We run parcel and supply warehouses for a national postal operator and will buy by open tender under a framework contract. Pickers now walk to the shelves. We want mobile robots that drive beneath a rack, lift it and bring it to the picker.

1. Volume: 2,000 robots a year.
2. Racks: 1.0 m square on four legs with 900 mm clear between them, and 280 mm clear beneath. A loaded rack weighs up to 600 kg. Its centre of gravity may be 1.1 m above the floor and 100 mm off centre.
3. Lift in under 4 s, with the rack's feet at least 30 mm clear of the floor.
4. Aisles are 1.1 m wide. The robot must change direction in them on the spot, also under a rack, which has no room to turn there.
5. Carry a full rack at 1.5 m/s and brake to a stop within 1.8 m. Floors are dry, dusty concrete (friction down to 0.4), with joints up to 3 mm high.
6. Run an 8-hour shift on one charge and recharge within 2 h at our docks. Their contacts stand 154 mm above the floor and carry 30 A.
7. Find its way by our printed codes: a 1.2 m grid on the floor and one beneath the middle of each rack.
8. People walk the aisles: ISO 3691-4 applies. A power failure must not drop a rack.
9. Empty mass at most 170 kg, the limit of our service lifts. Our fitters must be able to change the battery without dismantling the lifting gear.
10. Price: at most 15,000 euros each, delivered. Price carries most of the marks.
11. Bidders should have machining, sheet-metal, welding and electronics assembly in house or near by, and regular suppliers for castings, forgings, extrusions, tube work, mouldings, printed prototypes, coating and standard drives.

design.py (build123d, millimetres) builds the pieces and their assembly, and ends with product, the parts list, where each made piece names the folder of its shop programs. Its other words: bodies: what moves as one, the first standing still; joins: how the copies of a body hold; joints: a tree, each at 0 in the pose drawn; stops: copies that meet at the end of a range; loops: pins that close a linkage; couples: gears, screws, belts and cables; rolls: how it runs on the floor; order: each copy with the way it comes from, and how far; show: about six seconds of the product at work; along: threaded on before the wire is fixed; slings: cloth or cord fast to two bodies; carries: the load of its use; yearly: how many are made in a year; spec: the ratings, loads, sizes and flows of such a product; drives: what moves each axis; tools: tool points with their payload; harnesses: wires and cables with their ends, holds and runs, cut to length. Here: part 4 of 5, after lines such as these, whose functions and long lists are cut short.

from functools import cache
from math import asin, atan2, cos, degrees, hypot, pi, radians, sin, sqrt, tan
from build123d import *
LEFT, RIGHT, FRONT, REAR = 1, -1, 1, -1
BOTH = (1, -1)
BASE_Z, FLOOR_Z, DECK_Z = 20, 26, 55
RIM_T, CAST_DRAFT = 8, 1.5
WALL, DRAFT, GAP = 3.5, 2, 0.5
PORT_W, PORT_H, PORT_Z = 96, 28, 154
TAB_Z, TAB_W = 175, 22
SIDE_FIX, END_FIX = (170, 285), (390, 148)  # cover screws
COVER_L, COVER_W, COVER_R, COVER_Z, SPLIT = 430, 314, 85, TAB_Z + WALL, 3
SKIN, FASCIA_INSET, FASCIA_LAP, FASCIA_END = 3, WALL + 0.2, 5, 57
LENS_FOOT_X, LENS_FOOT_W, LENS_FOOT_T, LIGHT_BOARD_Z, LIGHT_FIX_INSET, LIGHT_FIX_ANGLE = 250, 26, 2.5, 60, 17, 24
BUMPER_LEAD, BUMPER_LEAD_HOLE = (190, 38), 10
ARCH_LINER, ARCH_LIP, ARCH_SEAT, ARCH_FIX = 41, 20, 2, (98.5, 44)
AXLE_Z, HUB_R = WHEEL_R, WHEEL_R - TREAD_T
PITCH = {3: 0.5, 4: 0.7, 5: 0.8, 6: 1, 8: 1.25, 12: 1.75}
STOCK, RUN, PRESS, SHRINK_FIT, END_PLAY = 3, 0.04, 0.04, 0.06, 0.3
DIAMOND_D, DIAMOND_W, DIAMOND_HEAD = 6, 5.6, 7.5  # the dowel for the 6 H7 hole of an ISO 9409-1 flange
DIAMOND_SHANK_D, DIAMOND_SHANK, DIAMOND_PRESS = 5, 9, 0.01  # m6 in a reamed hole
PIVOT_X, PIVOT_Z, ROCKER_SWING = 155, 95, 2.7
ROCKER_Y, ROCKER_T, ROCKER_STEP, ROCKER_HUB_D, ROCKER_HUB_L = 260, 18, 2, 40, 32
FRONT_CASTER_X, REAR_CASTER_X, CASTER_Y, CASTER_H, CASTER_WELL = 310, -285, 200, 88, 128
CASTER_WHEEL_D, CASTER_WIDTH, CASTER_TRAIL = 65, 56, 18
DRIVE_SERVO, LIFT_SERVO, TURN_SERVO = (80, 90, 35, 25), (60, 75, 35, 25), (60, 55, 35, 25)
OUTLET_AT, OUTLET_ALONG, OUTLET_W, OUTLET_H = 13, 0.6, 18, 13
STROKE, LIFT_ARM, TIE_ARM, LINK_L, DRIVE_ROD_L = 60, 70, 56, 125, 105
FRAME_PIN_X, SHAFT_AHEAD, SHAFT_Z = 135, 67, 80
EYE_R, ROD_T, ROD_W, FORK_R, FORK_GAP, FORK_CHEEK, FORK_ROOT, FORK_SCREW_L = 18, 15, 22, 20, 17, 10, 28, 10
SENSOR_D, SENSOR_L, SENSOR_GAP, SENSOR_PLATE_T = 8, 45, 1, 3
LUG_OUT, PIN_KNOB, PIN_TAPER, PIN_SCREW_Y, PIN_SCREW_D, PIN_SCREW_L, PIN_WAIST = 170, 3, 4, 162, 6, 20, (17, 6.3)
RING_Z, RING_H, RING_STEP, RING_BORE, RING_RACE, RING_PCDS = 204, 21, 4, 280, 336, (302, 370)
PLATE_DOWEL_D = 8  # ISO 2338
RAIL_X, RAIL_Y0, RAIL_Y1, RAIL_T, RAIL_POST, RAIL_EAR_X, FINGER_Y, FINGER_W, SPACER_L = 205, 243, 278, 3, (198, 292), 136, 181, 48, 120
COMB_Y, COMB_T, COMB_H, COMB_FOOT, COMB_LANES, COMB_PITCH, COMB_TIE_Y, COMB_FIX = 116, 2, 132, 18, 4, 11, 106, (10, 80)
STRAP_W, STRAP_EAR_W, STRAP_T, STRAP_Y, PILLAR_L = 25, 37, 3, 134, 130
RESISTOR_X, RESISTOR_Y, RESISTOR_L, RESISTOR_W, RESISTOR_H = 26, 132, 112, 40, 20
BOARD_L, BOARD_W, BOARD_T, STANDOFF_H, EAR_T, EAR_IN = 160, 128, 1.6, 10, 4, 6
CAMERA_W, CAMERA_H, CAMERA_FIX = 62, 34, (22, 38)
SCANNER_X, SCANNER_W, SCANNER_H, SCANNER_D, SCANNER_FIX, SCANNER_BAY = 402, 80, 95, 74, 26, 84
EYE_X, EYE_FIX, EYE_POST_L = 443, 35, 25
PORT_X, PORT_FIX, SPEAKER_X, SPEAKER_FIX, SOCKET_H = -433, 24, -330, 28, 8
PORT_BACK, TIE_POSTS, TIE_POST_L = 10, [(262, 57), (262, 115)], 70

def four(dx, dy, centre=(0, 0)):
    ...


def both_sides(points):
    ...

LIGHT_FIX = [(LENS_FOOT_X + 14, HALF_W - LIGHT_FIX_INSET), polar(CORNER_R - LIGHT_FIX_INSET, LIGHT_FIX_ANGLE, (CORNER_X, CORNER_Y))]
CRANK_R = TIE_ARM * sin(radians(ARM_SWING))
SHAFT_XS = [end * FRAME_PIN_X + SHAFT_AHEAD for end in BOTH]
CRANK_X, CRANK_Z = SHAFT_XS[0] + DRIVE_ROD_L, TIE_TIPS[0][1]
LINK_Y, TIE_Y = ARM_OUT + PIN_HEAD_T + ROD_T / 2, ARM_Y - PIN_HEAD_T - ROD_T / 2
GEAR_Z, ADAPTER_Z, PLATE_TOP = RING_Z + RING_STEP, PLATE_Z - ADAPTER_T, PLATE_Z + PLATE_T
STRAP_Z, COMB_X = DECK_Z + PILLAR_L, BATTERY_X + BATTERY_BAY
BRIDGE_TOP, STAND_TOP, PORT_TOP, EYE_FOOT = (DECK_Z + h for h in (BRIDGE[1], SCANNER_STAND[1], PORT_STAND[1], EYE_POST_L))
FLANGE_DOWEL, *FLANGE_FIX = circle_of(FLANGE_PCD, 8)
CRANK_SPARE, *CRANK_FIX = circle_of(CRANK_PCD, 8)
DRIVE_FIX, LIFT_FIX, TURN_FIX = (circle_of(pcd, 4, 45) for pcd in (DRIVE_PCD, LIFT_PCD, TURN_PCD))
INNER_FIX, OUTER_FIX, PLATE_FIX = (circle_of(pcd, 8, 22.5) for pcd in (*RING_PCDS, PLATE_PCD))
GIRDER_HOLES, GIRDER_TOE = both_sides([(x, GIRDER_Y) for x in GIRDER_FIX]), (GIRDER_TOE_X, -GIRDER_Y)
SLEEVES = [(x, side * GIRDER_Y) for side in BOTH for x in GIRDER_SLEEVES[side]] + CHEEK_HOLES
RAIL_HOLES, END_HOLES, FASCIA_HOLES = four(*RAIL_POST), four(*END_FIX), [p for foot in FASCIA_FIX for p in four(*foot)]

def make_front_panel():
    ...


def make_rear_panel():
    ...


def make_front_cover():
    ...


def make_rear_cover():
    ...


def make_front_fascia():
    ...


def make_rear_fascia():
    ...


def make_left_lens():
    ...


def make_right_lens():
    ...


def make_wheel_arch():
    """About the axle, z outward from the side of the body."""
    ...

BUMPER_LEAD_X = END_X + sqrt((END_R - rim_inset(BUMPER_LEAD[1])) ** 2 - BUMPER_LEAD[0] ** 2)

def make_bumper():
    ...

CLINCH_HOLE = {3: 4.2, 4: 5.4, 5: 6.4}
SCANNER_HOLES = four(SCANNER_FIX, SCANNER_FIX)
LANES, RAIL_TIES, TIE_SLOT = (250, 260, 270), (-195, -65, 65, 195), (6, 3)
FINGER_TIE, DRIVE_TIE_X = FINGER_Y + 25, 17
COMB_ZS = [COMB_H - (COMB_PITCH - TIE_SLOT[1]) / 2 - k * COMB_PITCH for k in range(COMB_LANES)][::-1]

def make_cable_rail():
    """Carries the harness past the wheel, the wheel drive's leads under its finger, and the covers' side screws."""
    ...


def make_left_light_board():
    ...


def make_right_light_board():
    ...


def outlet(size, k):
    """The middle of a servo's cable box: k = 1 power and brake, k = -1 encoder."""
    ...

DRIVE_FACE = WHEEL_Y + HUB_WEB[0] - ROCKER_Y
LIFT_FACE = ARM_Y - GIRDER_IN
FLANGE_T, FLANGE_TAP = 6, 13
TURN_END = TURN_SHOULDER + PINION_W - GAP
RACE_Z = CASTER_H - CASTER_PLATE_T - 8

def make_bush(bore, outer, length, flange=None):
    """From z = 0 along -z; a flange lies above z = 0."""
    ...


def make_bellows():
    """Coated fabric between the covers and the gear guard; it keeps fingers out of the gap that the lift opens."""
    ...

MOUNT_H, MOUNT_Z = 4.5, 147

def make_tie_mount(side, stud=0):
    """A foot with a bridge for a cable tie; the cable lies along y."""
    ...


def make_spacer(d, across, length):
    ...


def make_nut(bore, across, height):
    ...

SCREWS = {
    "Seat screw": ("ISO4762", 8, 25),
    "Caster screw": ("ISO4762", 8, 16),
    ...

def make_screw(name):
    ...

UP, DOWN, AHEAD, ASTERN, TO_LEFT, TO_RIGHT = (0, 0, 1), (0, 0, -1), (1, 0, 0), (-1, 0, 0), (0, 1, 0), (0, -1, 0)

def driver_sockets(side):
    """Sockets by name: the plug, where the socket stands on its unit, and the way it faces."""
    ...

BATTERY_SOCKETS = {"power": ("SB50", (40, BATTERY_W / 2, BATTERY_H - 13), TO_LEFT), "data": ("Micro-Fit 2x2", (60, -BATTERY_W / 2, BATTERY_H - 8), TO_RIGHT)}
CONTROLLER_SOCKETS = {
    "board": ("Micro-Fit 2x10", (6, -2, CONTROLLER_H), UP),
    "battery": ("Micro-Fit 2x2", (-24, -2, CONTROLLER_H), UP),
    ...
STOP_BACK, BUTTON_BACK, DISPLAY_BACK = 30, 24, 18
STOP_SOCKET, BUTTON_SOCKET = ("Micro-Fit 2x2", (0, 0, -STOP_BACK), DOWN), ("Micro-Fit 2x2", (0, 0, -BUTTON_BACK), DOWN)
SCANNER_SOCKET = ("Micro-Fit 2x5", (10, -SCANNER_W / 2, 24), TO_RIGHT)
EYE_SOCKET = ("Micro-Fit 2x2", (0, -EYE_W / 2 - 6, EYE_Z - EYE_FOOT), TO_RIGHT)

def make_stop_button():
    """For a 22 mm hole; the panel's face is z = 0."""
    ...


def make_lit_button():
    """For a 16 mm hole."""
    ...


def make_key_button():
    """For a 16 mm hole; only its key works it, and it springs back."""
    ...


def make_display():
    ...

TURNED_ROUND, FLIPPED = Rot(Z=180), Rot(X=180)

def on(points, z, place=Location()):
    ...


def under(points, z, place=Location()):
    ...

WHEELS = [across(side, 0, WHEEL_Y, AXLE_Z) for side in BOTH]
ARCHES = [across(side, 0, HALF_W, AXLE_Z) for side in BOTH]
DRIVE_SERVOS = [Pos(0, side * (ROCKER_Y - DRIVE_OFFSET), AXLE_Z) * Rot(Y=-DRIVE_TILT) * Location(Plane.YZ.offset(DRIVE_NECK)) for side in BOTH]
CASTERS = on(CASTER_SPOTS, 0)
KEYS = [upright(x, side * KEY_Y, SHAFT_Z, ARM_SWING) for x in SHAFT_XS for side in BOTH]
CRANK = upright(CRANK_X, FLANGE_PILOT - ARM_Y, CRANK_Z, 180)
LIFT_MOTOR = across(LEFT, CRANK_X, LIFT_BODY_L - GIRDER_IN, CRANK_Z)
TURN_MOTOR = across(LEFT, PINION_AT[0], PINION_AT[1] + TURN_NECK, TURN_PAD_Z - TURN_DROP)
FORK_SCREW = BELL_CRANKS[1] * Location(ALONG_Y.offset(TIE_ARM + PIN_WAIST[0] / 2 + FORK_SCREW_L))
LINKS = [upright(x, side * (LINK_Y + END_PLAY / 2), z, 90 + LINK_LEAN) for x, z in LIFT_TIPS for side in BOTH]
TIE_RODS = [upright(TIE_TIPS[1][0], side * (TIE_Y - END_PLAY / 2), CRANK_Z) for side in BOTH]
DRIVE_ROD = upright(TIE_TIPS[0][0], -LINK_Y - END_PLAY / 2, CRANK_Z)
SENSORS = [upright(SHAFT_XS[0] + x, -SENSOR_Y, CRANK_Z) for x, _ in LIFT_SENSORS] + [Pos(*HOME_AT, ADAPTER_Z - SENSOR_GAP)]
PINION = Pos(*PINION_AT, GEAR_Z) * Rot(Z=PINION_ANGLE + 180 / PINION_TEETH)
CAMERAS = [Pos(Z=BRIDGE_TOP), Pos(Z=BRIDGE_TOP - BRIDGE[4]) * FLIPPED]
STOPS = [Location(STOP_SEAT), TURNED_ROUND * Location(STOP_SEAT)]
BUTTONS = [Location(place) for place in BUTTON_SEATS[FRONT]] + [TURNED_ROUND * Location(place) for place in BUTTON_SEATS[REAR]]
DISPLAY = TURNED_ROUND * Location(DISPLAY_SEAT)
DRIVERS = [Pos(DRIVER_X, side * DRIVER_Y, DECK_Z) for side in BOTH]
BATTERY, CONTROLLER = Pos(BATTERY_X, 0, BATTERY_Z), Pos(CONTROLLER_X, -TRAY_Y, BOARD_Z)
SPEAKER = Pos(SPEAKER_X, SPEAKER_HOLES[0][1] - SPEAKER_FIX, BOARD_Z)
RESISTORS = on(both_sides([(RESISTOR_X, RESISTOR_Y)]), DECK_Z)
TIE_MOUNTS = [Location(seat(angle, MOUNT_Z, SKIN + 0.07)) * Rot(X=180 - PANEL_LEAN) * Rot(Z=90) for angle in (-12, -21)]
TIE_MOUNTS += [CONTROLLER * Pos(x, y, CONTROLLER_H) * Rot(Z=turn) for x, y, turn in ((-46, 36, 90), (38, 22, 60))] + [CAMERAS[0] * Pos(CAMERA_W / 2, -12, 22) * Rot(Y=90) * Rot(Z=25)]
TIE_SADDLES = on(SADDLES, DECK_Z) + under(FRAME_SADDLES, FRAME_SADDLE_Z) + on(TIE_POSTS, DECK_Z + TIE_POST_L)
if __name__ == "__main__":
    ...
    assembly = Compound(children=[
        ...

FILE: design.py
        *[place * make_spacer(5, 8, SPACER_L) for place in on(RAIL_HOLES, DECK_Z - RAIL_T) + on(END_HOLES, DECK_Z)],  # Spacer
        *[place * Pos(Z=TAB_Z - RAIL_T) * make_cable_rail() for place in (Location(), TURNED_ROUND)],  # Cable rail
        *[place * make_bush(5, CLINCH_HOLE[5], 0.9, (8.7, 2)) for place in under(four(*SIDE_FIX), TAB_Z - RAIL_T)],  # Rail nut
        *[place * make_screw("Rail screw") for place in on(RAIL_HOLES, TAB_Z)],  # Rail screw
        *[place * make_tie_mount(19) for place in TIE_MOUNTS],  # Tie mount
        *[place * make_spacer(4, 7, TIE_POST_L) for place in on(TIE_POSTS, DECK_Z)],  # Tie post
        *[place * make_tie_mount(14, 4) for place in TIE_SADDLES],  # Tie saddle
        *[place * make_bumper() for place in (Location(), TURNED_ROUND)],  # Bumper
        Location() * make_left_lens(),  # Left lens-1
        Location() * make_right_lens(),  # Right lens-1
        Pos(Z=LIGHT_BOARD_Z) * make_left_light_board(),  # Left light board-1
        Pos(Z=LIGHT_BOARD_Z) * make_right_light_board(),  # Right light board-1
        *[place * make_screw("Light screw") for place in on(both_sides(LIGHT_FIX), LIGHT_BOARD_Z + BOARD_T)],  # Light screw
        Location() * make_front_fascia(),  # Front fascia-1
        TURNED_ROUND * make_rear_fascia(),  # Rear fascia-1
        *[place * make_screw("Fascia screw") for place in on(FASCIA_HOLES, DECK_Z + SKIN)],  # Fascia screw
        *[place * make_stop_button() for place in STOPS],  # Stop button
        *[place * Pos(Z=-SKIN) * FLIPPED * make_nut(22, 27, 5) for place in STOPS],  # Stop nut
        BUTTONS[0] * make_lit_button(),  # Reset button-1
        BUTTONS[1] * make_lit_button(),  # Power button-1
        BUTTONS[2] * make_key_button(),  # Brake release button-1
        *[place * Pos(Z=-SKIN) * FLIPPED * make_nut(16, 19, 3) for place in BUTTONS],  # Button nut
        DISPLAY * make_display(),  # Display-1
        *[place * make_wheel_arch() for place in ARCHES],  # Wheel arch
        *[arch * Pos(k * ARCH_FIX[0], ARCH_FIX[1] - AXLE_Z) * make_screw("Arch screw") for arch in ARCHES for k in BOTH],  # Arch screw
        Location() * make_front_panel(),  # Front panel-1
        TURNED_ROUND * make_rear_panel(),  # Rear panel-1
        Location() * make_front_cover(),  # Front cover-1
        TURNED_ROUND * make_rear_cover(),  # Rear cover-1
        *[place * make_screw("Cover screw") for place in on(four(*SIDE_FIX) + END_HOLES, COVER_Z + WALL)],  # Cover screw
        Location() * make_bellows(),  # Bellows-1
    ])


# ---------------------------------------------------------------- Product


def copies(name, last, first=1, step=1):
    return [f"{name}-{k}" for k in range(first, last + 1, step)]


def share(name, count, k):
    """The k-th set of count copies."""
    return copies(name, count * k, count * (k - 1) + 1)


def made(name, material, finish, **more):
    return {name: {"folder": name.lower().replace(" ", "_"), "material": material, "finish": finish, **more}}


def bought(name, what, grams, finish, material="steel", **more):
    return {name: {"bought": what, "grams": grams, "finish": finish, "material": material, **more}}


def threads(d, points, z0, z1, male=False, pitch=None):
    return [{"male": male, "d": d, "pitch": pitch or PITCH[d], "from": [x, y, z0], "to": [x, y, z1]} for x, y in points]


def spacer(name, d, length, grams):
    return bought(name, f"hexagon spacer M{d} x {length}, male and female", grams, "zinc steel", threads=threads(d, CENTRE, 0, -2 * d, True) + threads(d, CENTRE, length, length - 14))


def put(names, way=UP, travel=250, then=None):
    """A step of assembly; then is a second move, once the first has freed the copies."""
    names = [names] if isinstance(names, str) else names
    return {"put": names, "path": [[travel * v for v in way], [300 * v for v in then]]} if then else {"put": names, "from": list(way), "travel": travel}


def group(name, *steps):
    return {"group": name, "steps": list(steps)}


ORANGE, BLACK, GREEN, PAINT = "#f26a12 plastic", "#1d1e20 plastic", "#2be85a plastic", "#1d1e20 paint"
ALUMINIUM, CAST_ALUMINIUM, PLATE_STEEL, SHEET_STEEL, PIN_STEEL = "aluminium 6061-T6", "aluminium A356", "structural steel S355", "galvanised steel DX51D", "case-hardening steel 16MnCr5"
SHAFT_STEEL = "alloy steel 42CrMo4"
DRIVE_UNIT = "right-angle wheel gearmotor: servo 48 V 750 W 2.4 N m 3000 rpm, 24 V brake, encoder, bevel-planetary reducer 15:1"
LIFT_UNIT = "lift gearmotor: servo 48 V 400 W 1.27 N m 3000 rpm, 24 V brake, encoder, planetary reducer 300:1 for 260 N m rated and 420 N m peak, output bearings for 5 kN"
TURN_UNIT = "right-angle turn gearmotor: servo 48 V 200 W 0.64 N m 3000 rpm, 24 V brake, encoder, bevel-planetary reducer 25:1"
RING_UNIT, CASTER_UNIT = "sealed four-point ball slewing ring, module 2.5, 160 teeth", "twin-wheel swivel caster 65 mm, 300 kg"
BEARING_UNIT = "sealed double-row ball bearing 3816-2RS, 80 x 100 x 15, static rating 25 kN"
CENTRE = [(0, 0)]

PIECES = {
    **made("Base", CAST_ALUMINIUM, PAINT),
    **made("Caster seat", ALUMINIUM, "aluminium"),
    **made("Left rocker", "ductile iron", "dark grey paint"),
    **made("Right rocker", "ductile iron", "dark grey paint"),
    **made("Pivot cheek", PLATE_STEEL, "zinc steel"),
    **made("Pivot pin", PIN_STEEL, "blackened steel"),
    **made("Wheel hub", "cast iron", "blackened steel"),
    **made("Tread", "TPU", "#3c3e41 plastic"),
    **made("Wheel cap", "ABS", BLACK),
    **made("Cap tab", "ABS", ORANGE),
    **made("Left girder", ALUMINIUM, "aluminium"),
    **made("Right girder", ALUMINIUM, "aluminium"),
    **made("Cross shaft", SHAFT_STEEL, "blackened steel"),
    **made("Left bell crank", SHAFT_STEEL, "blackened steel"),
    **made("Right bell crank", SHAFT_STEEL, "blackened steel"),
    **made("Forked bell crank", SHAFT_STEEL, "blackened steel"),
    **made("Link pin", PIN_STEEL, "blackened steel"),
    **made("Double pin", PIN_STEEL, "blackened steel"),
    **made("Frame pin", PIN_STEEL, "blackened steel"),
    **made("Lift link", PLATE_STEEL, "zinc steel"),
    **made("Tie rod", PLATE_STEEL, "zinc steel"),
    **made("Drive rod", PLATE_STEEL, "zinc steel"),
    **made("Lift crank", SHAFT_STEEL, "blackened steel"),
    **made("Crank housing", ALUMINIUM, "aluminium"),
    **made("Sensor plate", SHEET_STEEL, "zinc steel"),
    **made("Guide post", "bearing steel 100Cr6", "steel"),
    **made("Guide keeper", SHEET_STEEL, "zinc steel"),
    **made("Lift frame", CAST_ALUMINIUM, "aluminium"),
    **made("Pinion", PIN_STEEL, "blackened steel"),
    **made("Gear guard", "ABS", BLACK),
    **made("Plate adapter", ALUMINIUM, "aluminium"),
    **made("Load plate", ALUMINIUM, "#3a3c41 paint"),
    **made("Grip mat", "rubber NBR", "#44464c plastic"),
    **made("Camera funnel", "ABS", "#303237 plastic"),
    **{name: piece for sheet in ("Camera bridge", "Scanner stand", "Port stand", "Battery strap", "Power tray", "Controller tray") for name, piece in made(sheet, SHEET_STEEL, "zinc steel").items()},
    **made("Cable rail", "aluminium 5052-H32", "aluminium"),
    **made("Cable comb", "aluminium 5052-H32", "aluminium"),
    **made("Battery pad", "foam", "black rubber"),
    **made("Power board", "FR4", "green plastic"),
    **made("Left light board", "FR4", "white plastic"),
    **made("Right light board", "FR4", "white plastic"),
    **made("Left lens", "PC", GREEN),
    **made("Right lens", "PC", GREEN),
    **made("Front fascia", "PC-ABS", BLACK),
    **made("Rear fascia", "PC-ABS", BLACK),
    **made("Wheel arch", "ABS", BLACK),
    **made("Front panel", "ABS", ORANGE),
    **made("Rear panel", "ABS", ORANGE),
    **made("Front cover", "ABS", BLACK),
    **made("Rear cover", "ABS", BLACK),
    **bought("Drive reducer", DRIVE_UNIT, 3100, "aluminium", threads=threads(8, DRIVE_FIX, 0, -20)),
    **bought("Drive flange", DRIVE_UNIT, 800, "steel", threads=threads(6, FLANGE_FIX, DRIVE_FACE, DRIVE_FACE - FLANGE_TAP)),
    **bought("Drive motor", DRIVE_UNIT, 2300, "black paint"),
    **bought("Drive brake", DRIVE_UNIT, 650, "aluminium"),
    **bought("Drive encoder", DRIVE_UNIT, 120, "black plastic", "PA6"),
    **bought("Lift reducer", LIFT_UNIT, 4300, "grey paint", threads=threads(8, LIFT_FIX, 0, -12)),
    **bought("Lift flange", LIFT_UNIT, 1100, "steel", threads=threads(6, [CRANK_SPARE, *CRANK_FIX], LIFT_FACE, LIFT_FACE - FLANGE_TAP)),
    **bought("Lift motor", LIFT_UNIT, 1200, "black paint"),
    **bought("Lift brake", LIFT_UNIT, 400, "aluminium"),
    **bought("Lift encoder", LIFT_UNIT, 80, "black plastic", "PA6"),
    **bought("Turn reducer", TURN_UNIT, 1500, "aluminium", threads=threads(5, TURN_FIX, 0, -12)),
    **bought("Turn shaft", TURN_UNIT, 150, "steel", threads=threads(5, CENTRE, TURN_END, TURN_END - 14)),
    **bought("Turn motor", TURN_UNIT, 800, "black paint"),
    **bought("Turn brake", TURN_UNIT, 400, "aluminium"),
    **bought("Turn encoder", TURN_UNIT, 80, "black plastic", "PA6"),
    **bought("Inner ring", RING_UNIT, 4800, "steel"),
    **bought("Toothed ring", RING_UNIT, 6100, "steel", threads=threads(8, OUTER_FIX, RING_H, 0)),
    **bought("Caster plate", CASTER_UNIT, 400, "zinc steel"),
    **bought("Caster fork", CASTER_UNIT, 550, "zinc steel"),
    **bought("Caster wheels", CASTER_UNIT, 350, "#3c3e41 plastic", "PA6"),
    **bought("Guide bushing", "flanged plain linear bushing 25 x 40 x 59 with polymer liner, static rating 10 kN", 150, "aluminium", "aluminium"),
    **bought("Crank bearing inner ring", BEARING_UNIT, 125, "steel"),
    **bought("Crank bearing outer ring", BEARING_UNIT, 105, "steel"),
    **bought("Dowel sleeve", "ground dowel sleeve 11 x 8.4 x 12", 4, "steel"),
    **bought("Flange dowel", f"hardened diamond locating pin, shank {DIAMOND_SHANK_D} m6 x {DIAMOND_SHANK}, relieved head {DIAMOND_D - RUN:g} x {DIAMOND_HEAD}", 2.7, "steel"),
    **bought("Pivot bush", "lined flanged bush 20 x 23 x 16.5", 15, "bronze", "bronze"),
    **bought("Shaft bush", "lined flanged bush 35 x 39 x 26", 52, "bronze", "bronze"),
    **bought("Rod bush", "lined bush 20 x 23 x 15", 11, "bronze", "bronze"),
    **bought("Circlip", "circlip DIN 471 20 x 1.2", 2, "blackened steel", "spring steel", flexible=True),
    **bought("Key", "parallel key DIN 6885 A 8 x 7 x 36", 16, "steel"),
    **bought("Pinion washer", "shaft end washer 5.3 x 24 x 2", 7, "zinc steel"),
    **bought("Thrust washer", "support washer DIN 988 20 x 28 x 2", 5, "steel"),
    **bought("Rest pad", "polyurethane damping washer 24 x 36 x 4", 3, "black rubber", "rubber"),
    **bought("Buffer", "steel-faced polyurethane buffer 30 x 10, 92 Shore A, 6 kN/mm, with M6 stud", 25, "black rubber", "rubber", threads=threads(6, CENTRE, 0, -12, True)),
    **bought("Bellows", "folding bellows of coated fabric, 17 to 90 high, with hook-and-loop tape at both ends", 120, "black fabric", "fabric"),
    **spacer("Spacer", 5, SPACER_L, 50),
    **spacer("Strap pillar", 6, PILLAR_L, 87),
    **spacer("Tie post", 4, TIE_POST_L, 23),
    **spacer("Sensor post", 4, EYE_POST_L, 8),
    **bought("Tie mount", "self-adhesive cable tie mount 19 x 19", 1, "white plastic", "PA6"),
    **bought("Tie saddle", "cable tie saddle with M4 stud", 1, "white plastic", "PA6", threads=threads(4, CENTRE, 0, -8, True)),
    **bought("Battery", "LiFePO4 battery pack 48 V 30 Ah, 40 A, with BMS protection, thermistor, 40 A fuse and two handles", 13000, "#27508f paint"),

    **bought("Left driver", "dual servo driver 24-60 V, 20 A + 12 A, three times at peak, CAN, two-channel STO and quick-stop inputs, brake outputs with two-channel release, brake chopper", 550, "#8e9399 paint", "aluminium"),
    **bought("Right driver", "dual servo driver 24-60 V, 20 A + 6 A, three times at peak, CAN, two-channel STO and quick-stop inputs, brake outputs with two-channel release, brake chopper", 550, "#8e9399 paint", "aluminium"),
    **bought("Brake resistor", "aluminium-housed brake resistor 3.9 ohm, 2 kJ a stop", 170, "aluminium", "aluminium"),
    **bought("Controller", "navigation and safety controller 24 V 15 W with safe speed monitor, off-delayed safety outputs, inertial sensor, and radio with a safe link to a hand control", 600, "dark grey paint", "aluminium"),
    **bought("Code camera", "code-reading camera 24 V 4 W with ring light", 190, "black paint", "aluminium"),
    **bought("Camera pane", "glass disc 88 x 2, anti-reflection coated", 30, "clear", "glass"),
    **bought("Scanner", "safety laser scanner 80 x 80 x 95, 24 V 6 W, with two OSSD outputs and two pairs of field-select inputs", 800, "black plastic", "aluminium", threads=threads(4, SCANNER_HOLES, 0, 10)),
    **bought("Depth sensor", "time-of-flight obstacle sensor 24 V 2 W", 40, "black plastic", "aluminium"),
    **bought("Position sensor", "inductive sensor M8 x 1, 24 V, range 2 mm on steel and aluminium (factor 1)", 20, "chrome", threads=threads(SENSOR_D, CENTRE, 0, -SENSOR_L, True, 1)),
    **bought("Charge port", "floating docking contact block 60 V 30 A with two pilot contacts", 220, "black plastic", "PA6-GF30", threads=threads(5, both_sides([(0, PORT_FIX)]), 0, 15)),
    **bought("Stop button", "emergency stop button 22 mm, two positive-opening break contacts, 24 V 2 A", 30, "red plastic", "PA6", threads=threads(22, CENTRE, 0, -14, True, 1)),
    **bought("Reset button", "blue lit push button 16 mm, 24 V", 14, "#4a55ff plastic", threads=threads(16, CENTRE, 0, -12, True, 1)),
    **bought("Power button", "white lit latching push button 16 mm, 24 V", 14, "white plastic", threads=threads(16, CENTRE, 0, -12, True, 1)),
    **bought("Brake release button", "key-operated switch 16 mm, spring return, two make contacts, 24 V 2 A", 25, "black plastic", threads=threads(16, CENTRE, 0, -12, True, 1)),
    **bought("Stop nut", "panel nut M22 x 1", 3, "black plastic", "PA6", threads=threads(22, CENTRE, 0, 5, pitch=1)),
    **bought("Button nut", "panel nut M16 x 1", 3, "chrome", threads=threads(16, CENTRE, 0, 3, pitch=1)),
    **bought("Display", "3.5 inch status display 24 V 2 W with self-adhesive bezel", 110, "#252b45 plastic", "ABS"),
    **bought("Speaker", "boxed loudspeaker 8 ohm 2 W", 35, "black plastic", "ABS"),
    **bought("Bumper", "self-adhesive safety contact edge, two channels of break contacts, 24 V 0.5 A", 200, "black rubber", "rubber EPDM"),
    **{name: {"bought": f"{kind} M{d}x{length}", "finish": "blackened steel"} for name, (kind, d, length) in SCREWS.items()},
    "Pin screw": {"bought": f"ISO4026 M{PIN_SCREW_D}x{PIN_SCREW_L}", "finish": "blackened steel"},
    "Fork screw": {"bought": f"ISO4026 M{PIN_SCREW_D}x{FORK_SCREW_L}", "finish": "blackened steel"},
    "Plate dowel": {"bought": f"ISO2338 {PLATE_DOWEL_D}x30"},
    "Sensor nut": {"bought": "ISO4035 M8x1"},
    "Camera nut": {"bought": "CLINCH M4"},
    "Rail nut": {"bought": "CLINCH M5"},
    "Standoff": {"bought": f"STANDOFF M3x{STANDOFF_H}"},
}

SIDES = ((1, LEFT, "left"), (2, RIGHT, "right"))
CORNERS = ("front left", "front right", "rear left", "rear right")
PINS = copies("Link pin", 7) + ["Lift crank-1", "Double pin-1"] + copies("Pivot pin", 2)
RODS = copies("Lift link", 4) + copies("Tie rod", 2) + ["Drive rod-1"]
ARMS = ["Left bell crank-1", "Forked bell crank-1", "Left bell crank-2", "Right bell crank-1"]
UPPER_PINS = ("Link pin-5", "Double pin-1", "Link pin-6", "Link pin-7")


def gearmotor(name, k=1):
    return [f"{name} {part}-{k}" for part in ("reducer", "motor", "brake", "encoder")]


def clipped(*pins):
    return [*pins, *(f"Circlip-{k}" for k, pin in enumerate(PINS, 1) if pin in pins)]


def caster(k):
    return [f"Caster {part}-{k}" for part in ("plate", "fork", "wheels")]


BODIES = {
    "chassis": ["Base-1"],
    **{f"{name} rocker": [f"{name.title()} rocker-1", *share("Pivot bush", 2, k), *gearmotor("Drive", k), *share("Drive screw", 4, k), f"Caster plate-{k}", *share("Caster screw", 4, k)] for k, _, name in SIDES},
    **{f"{name} wheel": [*(f"{part}-{k}" for part in ("Wheel hub", "Tread", "Drive flange", "Flange dowel", "Wheel cap", "Cap tab")), *share("Wheel screw", 7, k), *share("Cap screw", 3, k)] for k, _, name in SIDES},
    **{f"{name} caster": [f"Caster fork-{k}"] for k, name in enumerate(CORNERS, 1)},
    **{f"{name} caster wheels": [f"Caster wheels-{k}"] for k, name in enumerate(CORNERS, 1)},
    "crank": [*clipped("Lift crank-1"), "Lift flange-1", "Flange dowel-3", "Crank bearing inner ring-1", *copies("Crank screw", 6)],
    "drive rod": ["Drive rod-1", *share("Rod bush", 2, 7)],
    **{f"{name} shaft": [f"Cross shaft-{k}", *ARMS[2 * k - 2 : 2 * k], *share("Key", 2, k), *clipped(*share("Link pin", 2, k), *UPPER_PINS[2 * k - 2 : 2 * k]), *extra] for k, name, extra in ((1, "front", ["Thrust washer-1", "Fork screw-1"]), (2, "rear", []))},
    **{f"{name} tie rod": [f"Tie rod-{k}", *share("Rod bush", 2, 4 + k)] for k, _, name in SIDES},
    **{f"{name} link": [f"Lift link-{k}", *share("Rod bush", 2, k)] for k, name in enumerate(CORNERS, 1)},
    "lift frame": ["Lift frame-1", "Inner ring-1", *copies("Gear guard", 2), "Position sensor-3", "Sensor nut-3", *copies("Tie saddle", 4, 3), *gearmotor("Turn"), *copies("Frame pin", 4), *copies("Pin screw", 4), *copies("Guide bushing", 2), *copies("Guide screw", 4), "Guide keeper-1", *copies("Keeper screw", 4), *copies("Ring screw", 8), *copies("Turn drive screw", 4), *copies("Guard screw", 4)],
    "pinion": ["Pinion-1", "Turn shaft-1", "Pinion washer-1", "Pinion screw-1"],
    "plate": ["Load plate-1", "Toothed ring-1", "Plate adapter-1", "Grip mat-1", "Camera funnel-1", "Camera pane-1", *copies("Plate dowel", 2), *copies("Adapter screw", 8), *copies("Plate screw", 8)],
}


def hinge(name, on, place, axis=TO_LEFT, moves=None, **more):
    return {"name": name, "type": "hinge", "on": on, "moves": moves or name, "at": list(place.position), "axis": list(axis), **more}


JOINTS = [
    # The floor sets the rockers: they swing as their wheels cross steps and ramps.
    *[hinge(f"{name} rocker", "chassis", Pos(PIVOT_X, side * (ROCKER_Y + ROCKER_HUB_L / 2), PIVOT_Z), range=[-ROCKER_SWING, ROCKER_SWING], holds_by="load") for _, side, name in SIDES],
    *[hinge(f"{name} wheel", f"{name} rocker", WHEELS[k - 1]) for k, _, name in SIDES],
    *[hinge(f"{name} caster", carrier, place * Pos(Z=RACE_Z), UP) for name, place, carrier in zip(CORNERS, CASTERS, ("left rocker", "right rocker", "chassis", "chassis"))],
    *[hinge(f"{name} caster wheels", f"{name} caster", place * Pos(-CASTER_TRAIL, 0, CASTER_WHEEL_D / 2)) for name, place in zip(CORNERS, CASTERS)],
    hinge("lift crank", "chassis", CRANK, moves="crank", range=[0, 180]),
    hinge("drive rod", "crank", DRIVE_ROD * Pos(X=DRIVE_ROD_L)),
    *[hinge(f"{name} shaft", "chassis", Pos(x, 0, SHAFT_Z)) for name, x in zip(("front", "rear"), SHAFT_XS)],
    *[hinge(f"{name} tie rod", "rear shaft", TIE_RODS[k - 1]) for k, _, name in SIDES],
    *[hinge(f"{name} link", f"{name.split()[0]} shaft", place) for name, place in zip(CORNERS, LINKS)],
    {"name": "lift", "type": "slide", "on": "chassis", "moves": "lift frame", "at": [0, 0, RING_Z], "axis": list(UP), "range": [0, STROKE]},
    hinge("turntable", "lift frame", Pos(Z=GEAR_Z), UP, "plate"),
    hinge("pinion", "lift frame", PINION, UP),
]
LOOPS = [
    {"between": ["drive rod", "front shaft"], "at": list(DRIVE_ROD.position), "axis": list(TO_LEFT)},
    *[{"between": [f"{name} tie rod", "front shaft"], "at": list((TIE_RODS[k - 1] * Pos(X=2 * FRAME_PIN_X)).position), "axis": list(TO_LEFT)} for k, _, name in SIDES],
    *[{"between": [f"{name} link", "lift frame"], "at": list((place * Pos(X=LINK_L)).position), "axis": list(TO_LEFT)} for name, place in zip(CORNERS, LINKS)],
]
JOINS = [
    *[[pin, holder, "press"] for pin, holder in zip(copies("Link pin", 4) + list(UPPER_PINS), 2 * ARMS) if pin != "Double pin-1"],
    *[[arm, f"Cross shaft-{1 + k // 2}", "press"] for k, arm in enumerate(ARMS)],  # shrunk on at 300 C
    *[[f"Circlip-{k}", pin, "snap"] for k, pin in enumerate(PINS, 1)],  # spread with pliers and let go into their grooves
    *[[bush, link, "press"] for k, link in enumerate(RODS, 1) for bush in share("Rod bush", 2, k)],
    *[[bush, f"{name.title()} girder-1", "press"] for k, _, name in SIDES for bush in copies("Shaft bush", 4, k, 2)],
    *[[bush, f"{name.title()} rocker-1", "press"] for k, _, name in SIDES for bush in share("Pivot bush", 2, k)],
    *[join for k in (1, 2) for join in ([f"Pivot pin-{k}", f"Pivot cheek-{2 * k - 1}", "press"], [f"Plate dowel-{k}", "Toothed ring-1", "press"], [f"Rest pad-{k}", f"Guide post-{k}", "press"])],
    *[join for k in (1, 2) for join in ([f"Tread-{k}", f"Wheel hub-{k}", "overmould"], [f"Cap tab-{k}", f"Wheel cap-{k}", "glue"])],
    *[[dowel, hub, "press"] for dowel, hub in zip(copies("Flange dowel", 3), ("Wheel hub-1", "Wheel hub-2", "Lift crank-1"))],
    *[[sleeve, "Base-1", "press"] for sleeve in copies("Dowel sleeve", len(SLEEVES))],
    ["Crank bearing inner ring-1", "Lift crank-1", "press"],
    ["Crank bearing outer ring-1", "Crank housing-1", "glue"],  # retaining compound, which sets with the crank screwed home, so the bearing runs true with the reducer's
    *[[nut, "Camera bridge-1", "press"] for nut in copies("Camera nut", 4)],  # these nuts and the standoffs clinch into their sheets
    *[[f"Rail nut-{k}", f"Cable rail-{2 - k % 2}", "press"] for k in range(1, 5)],
    *[[f"Standoff-{k}", "Power tray-1" if k <= 5 else "Controller tray-1", "press"] for k in range(1, 12)],
    *[[copy, "Base-1", "glue"] for copy in copies("Bumper", 2) + copies("Battery pad", 2)],
    *[[copy, "Load plate-1", "glue"] for copy in ("Grip mat-1", "Camera funnel-1")],
    ["Camera pane-1", "Camera funnel-1", "glue"],
    *[[f"Tie mount-{k}", seat, "glue"] for k, seat in enumerate(2 * ["Front fascia-1"] + 2 * ["Controller-1"] + ["Code camera-1"], 1)],
    ["Display-1", "Rear fascia-1", "glue"],
    *[["Bellows-1", seat, "glue"] for seat in ("Front cover-1", "Rear cover-1", *copies("Gear guard", 2))],  # self-adhesive hook-and-loop tape, which parts for service
]


def linkage_steps():
    """Both cross shafts with their girders, bell cranks and links, built on the bench and bolted down."""
    bench = [group(f"{name} girder", put(f"{name.title()} girder-1"), put(copies("Shaft bush", 4, k, 2), (0, side, 0))) for k, side, name in SIDES]
    steps = [put("@right girder"), put(copies("Cross shaft", 2), TO_LEFT), put("@left girder", TO_LEFT)]
    for n, (arm, pin, side) in enumerate(zip(ARMS, UPPER_PINS, 2 * BOTH), 1):
        out, back = (0, side, 0), (0, -side, 0)
        bench += [group(f"bell crank {n}", put(arm), put(f"Link pin-{n}", out), *[put(pin, back)] * (pin != "Double pin-1"))]
        steps += [put(f"Key-{n}", Plane(KEYS[n - 1]).x_dir, 60)] + [put(name, out) for name in (f"@bell crank {n}", f"@lift link-{n}", f"Circlip-{n}")]
    return [*bench, group("linkage", *steps), put("@linkage"), put(copies("Girder screw", len(GIRDER_HOLES)) + ["Girder toe screw-1"])]


def rocker_steps(k, side, name):
    out, back = (0, side, 0), (0, -side, 0)
    bench = [put(f"{name.title()} rocker-1"), put(f"Pivot bush-{2 * k - 1}", back), put(f"Pivot bush-{2 * k}", out), put(f"@{name} pivot", back), put(f"Pivot cheek-{2 * k}", out), put(f"Circlip-{9 + k}", out)]
    bench += [put(caster(k), DOWN), put(share("Caster screw", 4, k), DOWN), put(gearmotor("Drive", k) + [f"Drive flange-{k}"], back), put(share("Drive screw", 4, k), out)]
    return [
        group(f"{name} pivot", put(f"Pivot cheek-{2 * k - 1}"), put(f"Pivot pin-{k}", back)),
        group(f"{name} rocker", *bench), put(f"@{name} rocker"), put(share("Cheek screw", 4, k)),
        group(f"{name} wheel", put(f"Wheel hub-{k}"), {"put": [f"Tread-{k}"], "in_place": "poured"}, put(f"Flange dowel-{k}", back)), put(f"@{name} wheel", out), put(share("Wheel screw", 7, k), out),
        group(f"{name} cap", put(f"Wheel cap-{k}"), put(f"Cap tab-{k}", out)), put(f"@{name} cap", out), put(share("Cap screw", 3, k), out),
    ]


def panel_mount(button, nut, place):
    way = Plane(place).z_dir
    return [put(button, way), put(nut, -way)]


ORDER = [
    put("Base-1"), put(copies("Dowel sleeve", len(SLEEVES))), put(copies("Guide post", 2)), put(copies("Post screw", 2), DOWN), put(copies("Rest pad", 2)), put(copies("Buffer", 4)),
    *[step for k in (1, 2) for step in (group(f"rear caster {k}", put(f"Caster seat-{k}"), put(caster(k + 2), DOWN), put(share("Caster screw", 4, k + 2), DOWN)), put(f"@rear caster {k}"))],
    put(copies("Seat screw", 8)),
    *[group(link.lower(), put(link), put(share("Rod bush", 2, k), TO_RIGHT)) for k, link in enumerate(RODS, 1)],
    *linkage_steps(),
    put(gearmotor("Lift") + ["Lift flange-1"], TO_LEFT, 40, UP), put("Crank housing-1", TO_RIGHT, 300), put(copies("Lift drive screw", 4), TO_RIGHT, 300),
    # Bearing and dowel are pressed on the bench, so that no press force goes through the reducer.
    group("crank", put("Lift crank-1"), put(["Crank bearing inner ring-1", "Crank bearing outer ring-1"], TO_RIGHT), put("Flange dowel-3", TO_LEFT)), put("@crank", TO_RIGHT, 300), put(copies("Crank screw", 6), TO_RIGHT, 300),
    # The drive rod goes on the crank's pin with its other eye raised, and is swung down into the fork.
    put("@drive rod-1", TO_RIGHT, 300) | {"turn": {"at": [CRANK_X - CRANK_R, -LINK_Y, CRANK_Z], "axis": list(TO_LEFT), "angle": 30}},
    put(["Circlip-8", "Double pin-1"], TO_RIGHT, 300), put("Fork screw-1", Plane(FORK_SCREW).z_dir),
    put("Thrust washer-1", TO_LEFT, 30, UP), put("@tie rod-1", TO_RIGHT, 30, UP), put("@tie rod-2", TO_LEFT, 30, UP),
    put(["Circlip-5", "Circlip-6"], TO_RIGHT, 15, UP), put(["Circlip-7", "Circlip-9"], TO_LEFT, 15, UP),
    put("Sensor plate-1"), put(copies("Sensor plate screw", 2), TO_LEFT, 20, UP), put(copies("Position sensor", 2), TO_LEFT, 20, UP), put(copies("Sensor nut", 2), TO_LEFT, 50, UP),
    put(["Left lens-1", "Right lens-1"]), put(["Left light board-1", "Right light board-1"]), put(copies("Light screw", 4)),
    *[step for side in SIDES for step in rocker_steps(*side)],
    group("cameras", put("Camera bridge-1"), put(share("Camera nut", 2, 1), DOWN), put(share("Camera nut", 2, 2)), put("Code camera-1"), put(share("Camera screw", 2, 1)), put("Code camera-2", DOWN), put(share("Camera screw", 2, 2), DOWN)),
    group("scanner", put("Scanner stand-1"), put("Scanner-1"), put(copies("Scanner screw", 4), DOWN)),
    put(copies("Sensor post", 2)), put("Depth sensor-1"), put(copies("Scanner screw", 6, 5)), put("Cable comb-1"), put(copies("Comb screw", 2)),
    group("port", put("Port stand-1"), put("Charge port-1"), put(copies("Port screw", 2), DOWN)),
    put("@cameras"), put("@scanner"), put("@port"), put(copies("Foot screw", 12)), put(copies("Battery pad", 2) + copies("Strap pillar", 2)),
    put(["Left driver-1", "Right driver-1", *copies("Brake resistor", 2)]), put(copies("Driver screw", 8)), put(copies("Tie post", 2)), put(copies("Tie saddle", 2) + copies("Tie saddle", 6, 5)), put("Tie mount-5", AHEAD, 10, UP),
    group("power tray", put("Power tray-1"), put(copies("Standoff", 5), DOWN)), group("controller tray", put("Controller tray-1"), put(copies("Standoff", 11, 6), DOWN)),
    put("@power tray"), put("@controller tray"), put(copies("Tray screw", 8)),
    put(["Power board-1", "Controller-1", "Speaker-1"]), put(copies("Tie mount", 4, 3)), put(copies("Board screw", 5) + copies("Controller screw", 6)),
    put("Bumper-1", AHEAD), put("Bumper-2", ASTERN),
    group("lift frame", put("Lift frame-1"), put(copies("Guide bushing", 2) + copies("Tie saddle", 4, 3), DOWN), put("Guide keeper-1", DOWN), put(copies("Guide screw", 4) + copies("Keeper screw", 4), DOWN),
          put(gearmotor("Turn") + ["Turn shaft-1"], DOWN), put(copies("Turn drive screw", 4)), put("Position sensor-3"), put("Sensor nut-3")),
    # The frame comes to rest on its pads; each link is then swung up into its fork and pinned from outside.
    put("@lift frame"), put(copies("Frame pin", 4, 1, 2), TO_LEFT), put(copies("Frame pin", 4, 2, 2), TO_RIGHT), put(copies("Pin screw", 4)),
    put(copies("Spacer", 8)),
    *[step for k in (1, 2) for step in (group(f"rail {k}", put(f"Cable rail-{k}"), put(copies("Rail nut", 4, k, 2), DOWN)), put(f"@rail {k}"))], put(copies("Rail screw", 4)),
    group("front fascia", put("Front fascia-1"), put(copies("Tie mount", 2), ASTERN), *panel_mount("Stop button-1", "Stop nut-1", STOPS[0]), *panel_mount("Reset button-1", "Button nut-1", BUTTONS[0]), *panel_mount("Power button-1", "Button nut-2", BUTTONS[1])),
    group("rear fascia", put("Rear fascia-1"), *panel_mount("Stop button-2", "Stop nut-2", STOPS[1]), *panel_mount("Brake release button-1", "Button nut-3", BUTTONS[2]), put("Display-1", Plane(DISPLAY).z_dir)),
    put("@front fascia"), put("@rear fascia"), put(copies("Fascia screw", 8)),
    put(["Inner ring-1", "Toothed ring-1"]), put(copies("Ring screw", 8) + copies("Plate dowel", 2)), put("Pinion-1"), put("Pinion washer-1"), put("Pinion screw-1"),
    put(copies("Gear guard", 2)), put(copies("Guard screw", 4)),
    *[put(names, (0, side, 0)) for k, side, _ in SIDES for names in (f"Wheel arch-{k}", share("Arch screw", 2, k))],
    # In service the plate stays on: with rear cover, panel and fascia off and the port's stand laid aside, the battery is raised over the deck and drawn out to the rear.
    put("Front panel-1"), put("Rear panel-1"), put("Battery-1"), put("Battery strap-1"), put(copies("Strap screw", 2)),
    put("Front cover-1"), put("Rear cover-1"), put(copies("Cover screw", 8)), put("Bellows-1"),
    put("Plate adapter-1"), put(copies("Adapter screw", 8)), put("Load plate-1"), put(copies("Plate screw", 8)), put(["Grip mat-1", "Camera funnel-1"]), put("Camera pane-1"),
]


# ---------------------------------------------------------------- Wiring
# +48V, battery, 38 A with both wheels at rated power, on 10 mm2 behind the pack's own 40 A fuse. Lift and turntable run only while the wheels idle or creep.
# DRIVE, behind the DC contactor K1: to each driver 18 A, on AWG10 behind a 25 A fuse. Each driver's chopper dumps into its brake resistor from 59 V.
# WAKE, from the battery's management board, passes through the controller to the latching power button: the main switch, which closes it to GND.
# DOCK, charge port, 18 A: through an ideal diode and a 25 A fuse to +48V, so a flat robot charges and the contacts are never live from the battery.
#   The charger switches on only while it finds the coding resistor on the pilot contacts. The controller reads PILOT, DOCK and DRIVE.
#   A hand charger on the port also powers a robot whose pack has failed, so that it can set its rack down and open its brakes.
# +24V, first converter, 1.9 A, with a fuse for each branch: CONTROL 2 A (the controller, which feeds cameras, scanner, depth sensor, buttons and speaker),
#   LOGIC 1 A (both drivers), PANEL 0.5 A (display and key switch), LIGHTS 0.25 A.
# AUX, second converter, 24 V 1.8 A, through the stop relays: K1's coil, and behind fuses BRAKES1 and BRAKES2 1.5 A each, EDM and RELEASE 1.5 A, STO 0.25 A.
#   A 4 A fuse feeds both converters.
# Stop circuit, two channels, category 1 (SS1): the controller's pulsed safety outputs TEST_A and TEST_B, which the scanner's OSSDs switch off too, each pass one
#   break contact of both stop buttons and both bumpers, and come back as STOP_A and STOP_B. The loss of either starts both drivers' quick-stop ramp, 2 s at most.
#   STOP_A and STOP_B also feed the force-guided relays K2 and K3, which a capacitor each then holds for 2.6 s. The controller watches the ramp, and drops them sooner
#   by HOLD_A and HOLD_B: at standstill, or at once if the speed doesn't fall. K2 feeds STO_A and K3 STO_B; both in series feed the brakes, K1's coil and the
#   precharge resistor. The break contacts of K2, K3 and K1 in series (EDM) must close before each reset.
# Scanner: two complementary pairs from the controller select its field: full speed, laden, creeping, or between a rack's legs.
# Brake release, two channels: the key switch's first contact passes EDM on as RELEASE, which feeds the wheel brakes. Its second, KEY, is always live, so a jammed
#   switch shows at once. On a fresh turn of the key at standstill the controller sets STILL, which closes the brakes' return in the drivers; it drops over 0.3 m/s.
# Left driver: left wheel and lift, with brakes, encoders and both lift sensors. Right driver: right wheel and turntable, with its home sensor.

BUS, PHASES, BRAKE = ("GND", "CANH", "CANL"), ("U", "V", "W"), ("BRAKE+", "BRAKE-", "FRAME")
ENCODER, DATA, SWITCH = ("+5V", "GND", "D+", "D-"), ("+24V", "GND", "D+", "D-"), ("+24V", "GND", "OUT")
RESET_BUTTON, POWER_BUTTON = ("+24V", "RESET", "RESET_LAMP", "GND"), ("WAKE", "GND", "POWER_LAMP", "GND")
SCANNER = (*DATA, "OSSD1", "OSSD2", "FIELD_A1", "FIELD_A2", "FIELD_B1", "FIELD_B2")
STOP_INPUTS = ("GND", "STO_A", "RELEASE", "STO_B", "STOP_A", "STILL", "STOP_B")
CORE_AMPS = {"+24V_CONTROL": 1.4, "+24V_LOGIC": 0.2, "+24V_PANEL": 0.1, "BRAKES1": 0.8, "BRAKES2": 0.8, "RELEASE": 0.4}
BOARD_PLUGS = {
    "J1": ("GND", "+48V"),
    "J2": ("GND", "DOCK"),
    "J3": ("GND", "DRIVE_LEFT"),
    "J4": ("GND", "DRIVE_RIGHT"),
    "J5": ("+24V_LOGIC", *BUS, "BRAKES1", *STOP_INPUTS),
    "J6": ("+24V_LOGIC", *BUS, "BRAKES2", *STOP_INPUTS),
    "J7": ("+24V_CONTROL", *BUS, "TEST_A", "TEST_B", "EDM", "ENABLE", "LIGHT", "STOP_A", "PILOT", "RELEASE", "DRIVE_SENSE", "DOCK_SENSE", "STOP_B", "GND", "HOLD_A", "KEY", "HOLD_B", "STILL"),
    "J8": ("TEST_A", "A1", "TEST_B", "B1", "A1", "A2", "B1", "B2", "+24V_LIGHTS", "LAMPS", "+24V_LIGHTS", "LAMPS"),
    "J9": ("A2", "A3", "B2", "B3", "A3", "STOP_A", "B3", "STOP_B", "EDM", "RELEASE", "+24V_PANEL", "KEY"),
    "J10": ("+24V_PANEL", *BUS),
    "J11": ("GND", "PILOT"),
}
RAIL_SPAN, ACROSS_COMB = RAIL_TIES[1] - RAIL_TIES[0], ("left", COMB_TIE_Y, "middle", COMB_TIE_Y, "right")
COLOURS = ("brown", "blue", "white", "green", "yellow", "grey", "pink", "violet", "orange", "red", "black", "white-green", "brown-green", "white-yellow", "yellow-brown", "white-grey", "grey-brown", "white-pink", "pink-brown", "white-blue")
PAIRS, MOVING_PAIRS, SENSOR_CABLE = ("4x0.14 screened cable", 4.4), ("4x0.14 screened robot cable", 4.4), ("3x0.14 robot cable", 3.5)


def socket(copy, place, sockets, name):
    plug, at, way = sockets[name]
    return {"on": copy, "by": plug, "at": list(place.position + at + Vector(way) * SOCKET_H), "out": list(way), "row": list(AHEAD)}


def lead(copy, place, at=(0, 0, 0), way=DOWN):
    start = (place * Pos(at)).position
    return {"on": copy, "by": "lead", "at": list(start), "out": list((place * Pos(at) * Pos(way)).position - start)}


def plugged(copy, place, sunk):
    kind, at, way = sunk
    return lead(copy, place, at, way) | {"by": kind, "row": list(Plane(place).x_dir), "keyed": "label"}


def servo_lead(copy, place, size, k, way):
    x, y, z = outlet(size, k)
    return lead(copy, place, (x, y, z + way * OUTLET_W / 2), (0, 0, way))


def plug(ref, board="Power board-1"):
    return {"board": board, "ref": ref}


def tie(copy, x, y, z, along=TO_LEFT):
    return {"tie": copy, "at": [x, y, z], "along": list(along)}


def mount_tie(k, d, kind="Tie mount"):
    """A bundle, d across, on the k-th tie mount or saddle."""
    place = (TIE_MOUNTS if kind == "Tie mount" else TIE_SADDLES)[k - 1] * Pos(Z=MOUNT_H + d / 2)
    return tie(f"{kind}-{k}", *place.position, Plane(place).y_dir)


def saddle_tie(k, d):
    return mount_tie(k, d, "Tie saddle")


def comb_ties(lane, d):
    """Where a bundle crosses ahead of the battery."""
    return {name: tie("Cable comb-1", COMB_X + COMB_T + d / 2, side * COMB_TIE_Y, DECK_Z + COMB_ZS[lane]) for side, name in zip((LEFT, 0, RIGHT), ACROSS_COMB[::2])}


def finger_tie(side, k, d):
    """A wheel drive's lead under the rail's finger: k = 1 power, k = -1 encoder."""
    return {"finger": tie(f"Cable rail-{1 + (side == RIGHT)}", -DRIVE_TIE_X, side * CASTER_Y + k * OUTLET_AT, TAB_Z - RAIL_T - d / 2, AHEAD)}


def rail_ties(side, lane, d, stations=(1, 2, 3, 4)):
    """Ties r1 to r4 along a lane of a cable rail, from the rear."""
    return {f"r{k}": tie(f"Cable rail-{1 + (side == RIGHT)}", RAIL_TIES[k - 1], side * LANES[lane], TAB_Z + d / 2, AHEAD) for k in stations}


def post_tie(k, z, offset):
    """Along the k-th spacer under the covers' ends."""
    x, y = END_HOLES[k - 1]
    return tie(f"Spacer-{4 + k}", x + offset, y, z, UP)


def wires(start, end, size, nets, amps, first=1, last=1, colours=COLOURS):
    return [[net, f"{start}.{first + k}", f"{end}.{last + k}", f"{size} {colours[first - 1 + k]}", amps] for k, net in enumerate(nets)]


def cable(kind, start, end, nets, amps, first=1):
    return {"kind": kind[0], "d": kind[1], "from": start, "to": end, "cores": [[net, str(first + k), str(1 + k), COLOURS[k], amps if net in ("+5V", "+24V", "GND") else CORE_AMPS.get(net, 0.02)] for k, net in enumerate(nets)]}


def harness(name, after, ends, holds, *runs, cover=None, **conductors):
    return {"name": name, "after": after, "ends": ends, "holds": holds, "runs": [{"via": run, "cover": cover} if cover else run for run in runs], **conductors}


def power_pair(name, after, ref, unit, size, amps, holds, run):
    ends = {"board": plug(ref) | {"out": list(UP), "keyed": "label"}, "unit": unit}
    return harness(name, after, ends, holds, run, wires=wires("board", "unit", f"{size} silicone", BOARD_PLUGS[ref], amps, colours=("black", "red")))


def fan_out(ref, *branches):
    """Wires from a plug of the board; each branch is an end, its count of pins and their current."""
    firsts = [sum(pins for _, pins, _ in branches[:k]) for k in range(len(branches))]
    return [wire for (end, pins, amps), first in zip(branches, firsts) for wire in wires("board", end, "AWG24", BOARD_PLUGS[ref][first : first + pins], amps, first + 1)]


def bus_cable(name, after, ref, unit, d, holds, run):
    nets = BOARD_PLUGS[ref]
    return harness(name, after, {"board": plug(ref) | {"keyed": "label"}, "unit": unit}, holds, run, cables=[cable((f"{len(nets)}x0.25 twisted cable", d), "board", "unit", nets, 1.5)])


def motor_wires(size, amps):
    return wires("driver", "motor", f"{size} silicone", PHASES, amps) + wires("driver", "motor", f"{max(size, 'AWG16')} silicone", BRAKE, 0.4, 4, 4)


def driver_socket(side, name):
    return socket("Left driver-1" if side == LEFT else "Right driver-1", DRIVERS[side == RIGHT], driver_sockets(side), name)


def controller_socket(name):
    return socket("Controller-1", CONTROLLER, CONTROLLER_SOCKETS, name)


def safety_ends(k, place):
    return {"stop": plugged(f"Stop button-{k}", STOPS[k - 1], STOP_SOCKET), "bumper": lead(f"Bumper-{k}", place, (BUMPER_LEAD_X - 2 * RIM_T, *BUMPER_LEAD), ASTERN) | {"by": "Micro-Fit 2x2", "row": list(UP)}}


def sensor_lead(k):
    return lead(f"Position sensor-{k}", SENSORS[k - 1], (0, 0, -SENSOR_L))


def port_lead(z):
    return lead("Charge port-1", Pos(PORT_X, PORT_W / 2 + 4, z), way=TO_LEFT)


HARNESSES = [
    power_pair("Battery lead", "Strap screw-1", "J1", socket("Battery-1", BATTERY, BATTERY_SOCKETS, "power"), "10 mm2", 38, {}, ["board", 70, "unit"]),
    power_pair("Charge lead", "Board screw-1", "J2", port_lead(PORT_Z + 6), "AWG10", 18, {}, ["board", 230, [-365, 195, 172], [-412, 160, 162], "unit"]),
    harness("Pilot lead", "Board screw-1", {"board": plug("J11"), "port": port_lead(PORT_Z - 8)}, {}, ["board", 255, [-350, 216, 160], [-416, 160, 148], "port"], cover="twisted", wires=wires("board", "port", "AWG24", BOARD_PLUGS["J11"], 0.01)),
    power_pair("Left supply", "Pin screw-1", "J3", driver_socket(LEFT, "supply"), "AWG10", 18, {}, ["board", 105, [-188, 176, 168], "unit"]),
    power_pair("Right supply", "Pin screw-1", "J4", driver_socket(RIGHT, "supply"), "AWG10", 18, comb_ties(0, 9),
               ["board", 130, [-305, 143, 154], [-262, 140, 150], *ACROSS_COMB, 145, [-230, -155, 151], [-190, -172, 156], "unit"]),
    bus_cable("Left control", "Pin screw-1", "J5", driver_socket(LEFT, "control"), 7.2, {}, ["board", 120, [-170, 202, 160], "unit"]),
    bus_cable("Right control", "Pin screw-1", "J6", driver_socket(RIGHT, "control"), 7.2, comb_ties(1, 7.5) | {"lid": mount_tie(4, 7.5)},
              ["board", 175, [-228, 205, 165], *ACROSS_COMB, 103, "lid", 91, "unit"]),
    bus_cable("Controller lead", "Pin screw-1", "J7", controller_socket("board"), 9, comb_ties(3, 9),
              ["board", 190, [-246, 205, 186], *ACROSS_COMB, 140, [-241, -182, 190], "unit"]),
    *[harness(f"{name.title()} brake resistor", "Board screw-1", {"driver": driver_socket(side, "resistor"), "resistor": lead(f"Brake resistor-{k}", RESISTORS[k - 1], (-36, side * 12, RESISTOR_H), UP)}, {},
              ["driver", 155, [-65, side * 155, 135], "resistor"], cover="twisted", wires=wires("driver", "resistor", "AWG16 silicone", ("DUMP+", "DUMP-"), 3)) for k, side, name in SIDES],
    bus_cable("Display lead", "Fascia screw-1", "J10", lead("Display-1", DISPLAY, (0, 15, -DISPLAY_BACK)), 4.6, {}, ["board", 145, [-355, 225, 165], [-375, 185, 140], "unit"]),
    harness("Battery data", "Strap screw-1", {"controller": controller_socket("battery"), "battery": socket("Battery-1", BATTERY, BATTERY_SOCKETS, "data")}, {},
            ["controller", 100, [-271, -190, 182], "battery"], cables=[cable(PAIRS, "controller", "battery", ("WAKE", "GND", "RS485A", "RS485B"), 0.1)]),
    harness("Speaker lead", "Board screw-1", {"controller": controller_socket("speaker"), "speaker": lead("Speaker-1", SPEAKER, (18.5, 0, 20), UP)}, {},
            ["controller", 60, [-303, -228, 162], "speaker"], cover="twisted", wires=wires("controller", "speaker", "AWG26", ("SPK+", "SPK-"), 0.5)),
    *[harness(f"{name.title()} wheel motor", "Rail screw-1", {"driver": driver_socket(side, "wheel motor"), "motor": servo_lead(f"Drive motor-{k}", DRIVE_SERVOS[k - 1], DRIVE_SERVO, 1, -1)}, finger_tie(side, 1, 10),
              ["driver", 100, "finger", 155, "motor"], cover="orange braid", wires=motor_wires("AWG14", 18)) for k, side, name in SIDES],
    *[harness(f"{name.title()} wheel encoder", "Rail screw-1", {"driver": driver_socket(side, "wheel encoder"), "encoder": servo_lead(f"Drive encoder-{k}", DRIVE_SERVOS[k - 1], DRIVE_SERVO, -1, -1)}, finger_tie(side, -1, 4.5),
              ["driver", 105, "finger", 225, [80, side * 208 - 30, 156], "encoder"], cables=[cable(MOVING_PAIRS, "driver", "encoder", ENCODER, 0.2)]) for k, side, name in SIDES],
    harness("Lift motor", "Rail screw-1", {"driver": driver_socket(LEFT, "motor"), "motor": servo_lead("Lift motor-1", LIFT_MOTOR, LIFT_SERVO, 1, 1)}, rail_ties(LEFT, 1, 9.5, (2, 3, 4)),
            ["driver", 155, [-155, 228, 160], [-120, 245, 185], "r2", RAIL_SPAN, "r3", RAIL_SPAN, "r4", 257, [270, 210, 175], "motor"], cover="orange braid", wires=motor_wires("AWG16", 10)),
    harness("Lift signals", "Rail screw-1", {"driver": driver_socket(LEFT, "signals"), "encoder": servo_lead("Lift encoder-1", LIFT_MOTOR, LIFT_SERVO, -1, 1), "high": sensor_lead(1), "low": sensor_lead(2)},
            rail_ties(LEFT, 0, 8.5, (2, 3, 4)) | {"inner": saddle_tie(5, 7), "outer": saddle_tie(6, 7)},
            ["driver", 120, [-115, 230, 165], "r2", RAIL_SPAN, "r3", RAIL_SPAN, "r4", 205, [295, 225, 175], "encoder"], ["r4", 195, [255, 222, 162], "outer", 58, "inner", 110, "high"], ["inner", 140, "low"],
            cables=[cable(PAIRS, "driver", "encoder", ENCODER, 0.2), cable(SENSOR_CABLE, "driver", "high", SWITCH, 0.1, 5), cable(SENSOR_CABLE, "driver", "low", SWITCH, 0.1, 8)]),
    harness("Cameras", "Rail screw-1", {"controller": controller_socket("cameras"), "upper": lead("Code camera-1", CAMERAS[0], (0, -CAMERA_W / 2, 26), TO_RIGHT), "lower": lead("Code camera-2", CAMERAS[1], (CAMERA_W / 2, 14, 20), AHEAD)},
            rail_ties(RIGHT, 0, 8, (1, 2)) | {"finger": tie("Cable rail-2", 0, -FINGER_TIE, TAB_Z + 4), "side": mount_tie(5, 4.5)},
            ["controller", 85, "r1", RAIL_SPAN, "r2", 90, "finger", 180, [0, -100, 165], "upper"], ["finger", 205, [16, -100, 168], "side", 150, [55, 35, 128], [62, 0, 108], "lower"],
            cables=[cable(PAIRS, "controller", "upper", DATA, 0.2), cable(PAIRS, "controller", "lower", DATA, 0.2, 5)]),
    harness("Turn motor", "@lift frame", {"driver": driver_socket(RIGHT, "motor"), "motor": servo_lead("Turn motor-1", TURN_MOTOR, TURN_SERVO, 1, 1)},
            {"base": saddle_tie(1, 7), "frame": saddle_tie(3, 7)},
            ["driver", 150, "base", 288, [-207, 115, 112], "frame", 40, "motor"], cover="orange braid", wires=motor_wires("AWG20", 5.3)),
    harness("Turn signals", "@lift frame", {"driver": driver_socket(RIGHT, "signals"), "encoder": servo_lead("Turn encoder-1", TURN_MOTOR, TURN_SERVO, -1, 1), "home": sensor_lead(3)},
            {"base": saddle_tie(2, 7), "frame": saddle_tie(4, 4)},
            ["driver", 185, "base", 260, [-182, 135, 112], "encoder"], ["base", 291, [-192, 125, 112], "frame", 145, [-170, -60, 165], [-120, -72, 166], "home"],
            cables=[cable(MOVING_PAIRS, "driver", "encoder", ENCODER, 0.2), cable(SENSOR_CABLE, "driver", "home", SWITCH, 0.1, 5)]),

    harness("Front sensors", "Fascia screw-1",
            {"controller": controller_socket("front"), "scanner": plugged("Scanner-1", Pos(SCANNER_X, 0, STAND_TOP), SCANNER_SOCKET), "depth": plugged("Depth sensor-1", Pos(EYE_X, 0, EYE_FOOT), EYE_SOCKET),
             "reset": plugged("Reset button-1", BUTTONS[0], BUTTON_SOCKET), "power": plugged("Power button-1", BUTTONS[1], BUTTON_SOCKET)},
            rail_ties(RIGHT, 2, 10) | {"inner": mount_tie(1, 9), "outer": mount_tie(2, 10)},
            ["controller", 85, "r1", RAIL_SPAN, "r2", RAIL_SPAN, "r3", RAIL_SPAN, "r4", 235, "outer", 105, "inner", 90, "scanner"], ["inner", 120, "depth"], ["outer", 75, [380, -194, 136], "reset"], ["outer", 95, [388, -170, 136], "power"], cover="braid",
            cables=[cable(("10x0.14 screened cable", 5.8), "controller", "scanner", SCANNER, 0.3), cable(PAIRS, "controller", "depth", DATA, 0.1, 11)],
            wires=wires("reset", "controller", "AWG26", RESET_BUTTON, 0.05, last=15) + wires("power", "controller", "AWG26", POWER_BUTTON, 0.05, last=19)),
    harness("Front stops and lights", "Fascia screw-1", {"board": plug("J8"), **safety_ends(1, Location()), "left": plug("J1", "Left light board-1"), "right": plug("J1", "Right light board-1")},
            rail_ties(LEFT, 2, 7) | {"post": post_tie(1, 90, -8), "far": post_tie(2, 90, -7)},
            ["board", 100, [-240, 268, 172], "r1", RAIL_SPAN, "r2", RAIL_SPAN, "r3", RAIL_SPAN, "r4", 305, [300, 245, 175], [368, 160, 155], "post", 355, [366, 110, 64], [360, -45, 64], [368, -75, 84], [370, -110, 80], [378, -135, 66], "far", 140, [376, -175, 92], [380, -245, 90], "right"],
            ["post", 70, [360, 160, 114], "stop"], ["post", 85, [385, 175, 50], "bumper"], ["post", 150, [378, 180, 75], [380, 245, 88], "left"], cover="braid",
            wires=fan_out("J8", ("stop", 4, 0.1), ("bumper", 4, 0.1), ("left", 2, 0.1), ("right", 2, 0.1))),
    harness("Rear stops", "Fascia screw-1", {"board": plug("J9"), **safety_ends(2, TURNED_ROUND), "release": plugged("Brake release button-1", BUTTONS[2], BUTTON_SOCKET)}, comb_ties(2, 7) | {"lid": mount_tie(3, 7), "post": post_tie(4, 100, 8)},
            ["board", 225, [-295, 230, 168], [-250, 195, 172], *ACROSS_COMB, 110, "lid", 125, [-360, -160, 140], "post", 70, [-362, -160, 90], "stop"], ["post", 95, [-385, -175, 55], "bumper"], ["post", 130, [-364, -205, 85], "release"], cover="braid",
            wires=fan_out("J9", ("stop", 4, 0.1), ("bumper", 4, 0.1), ("release", 4, 0.8))),
]
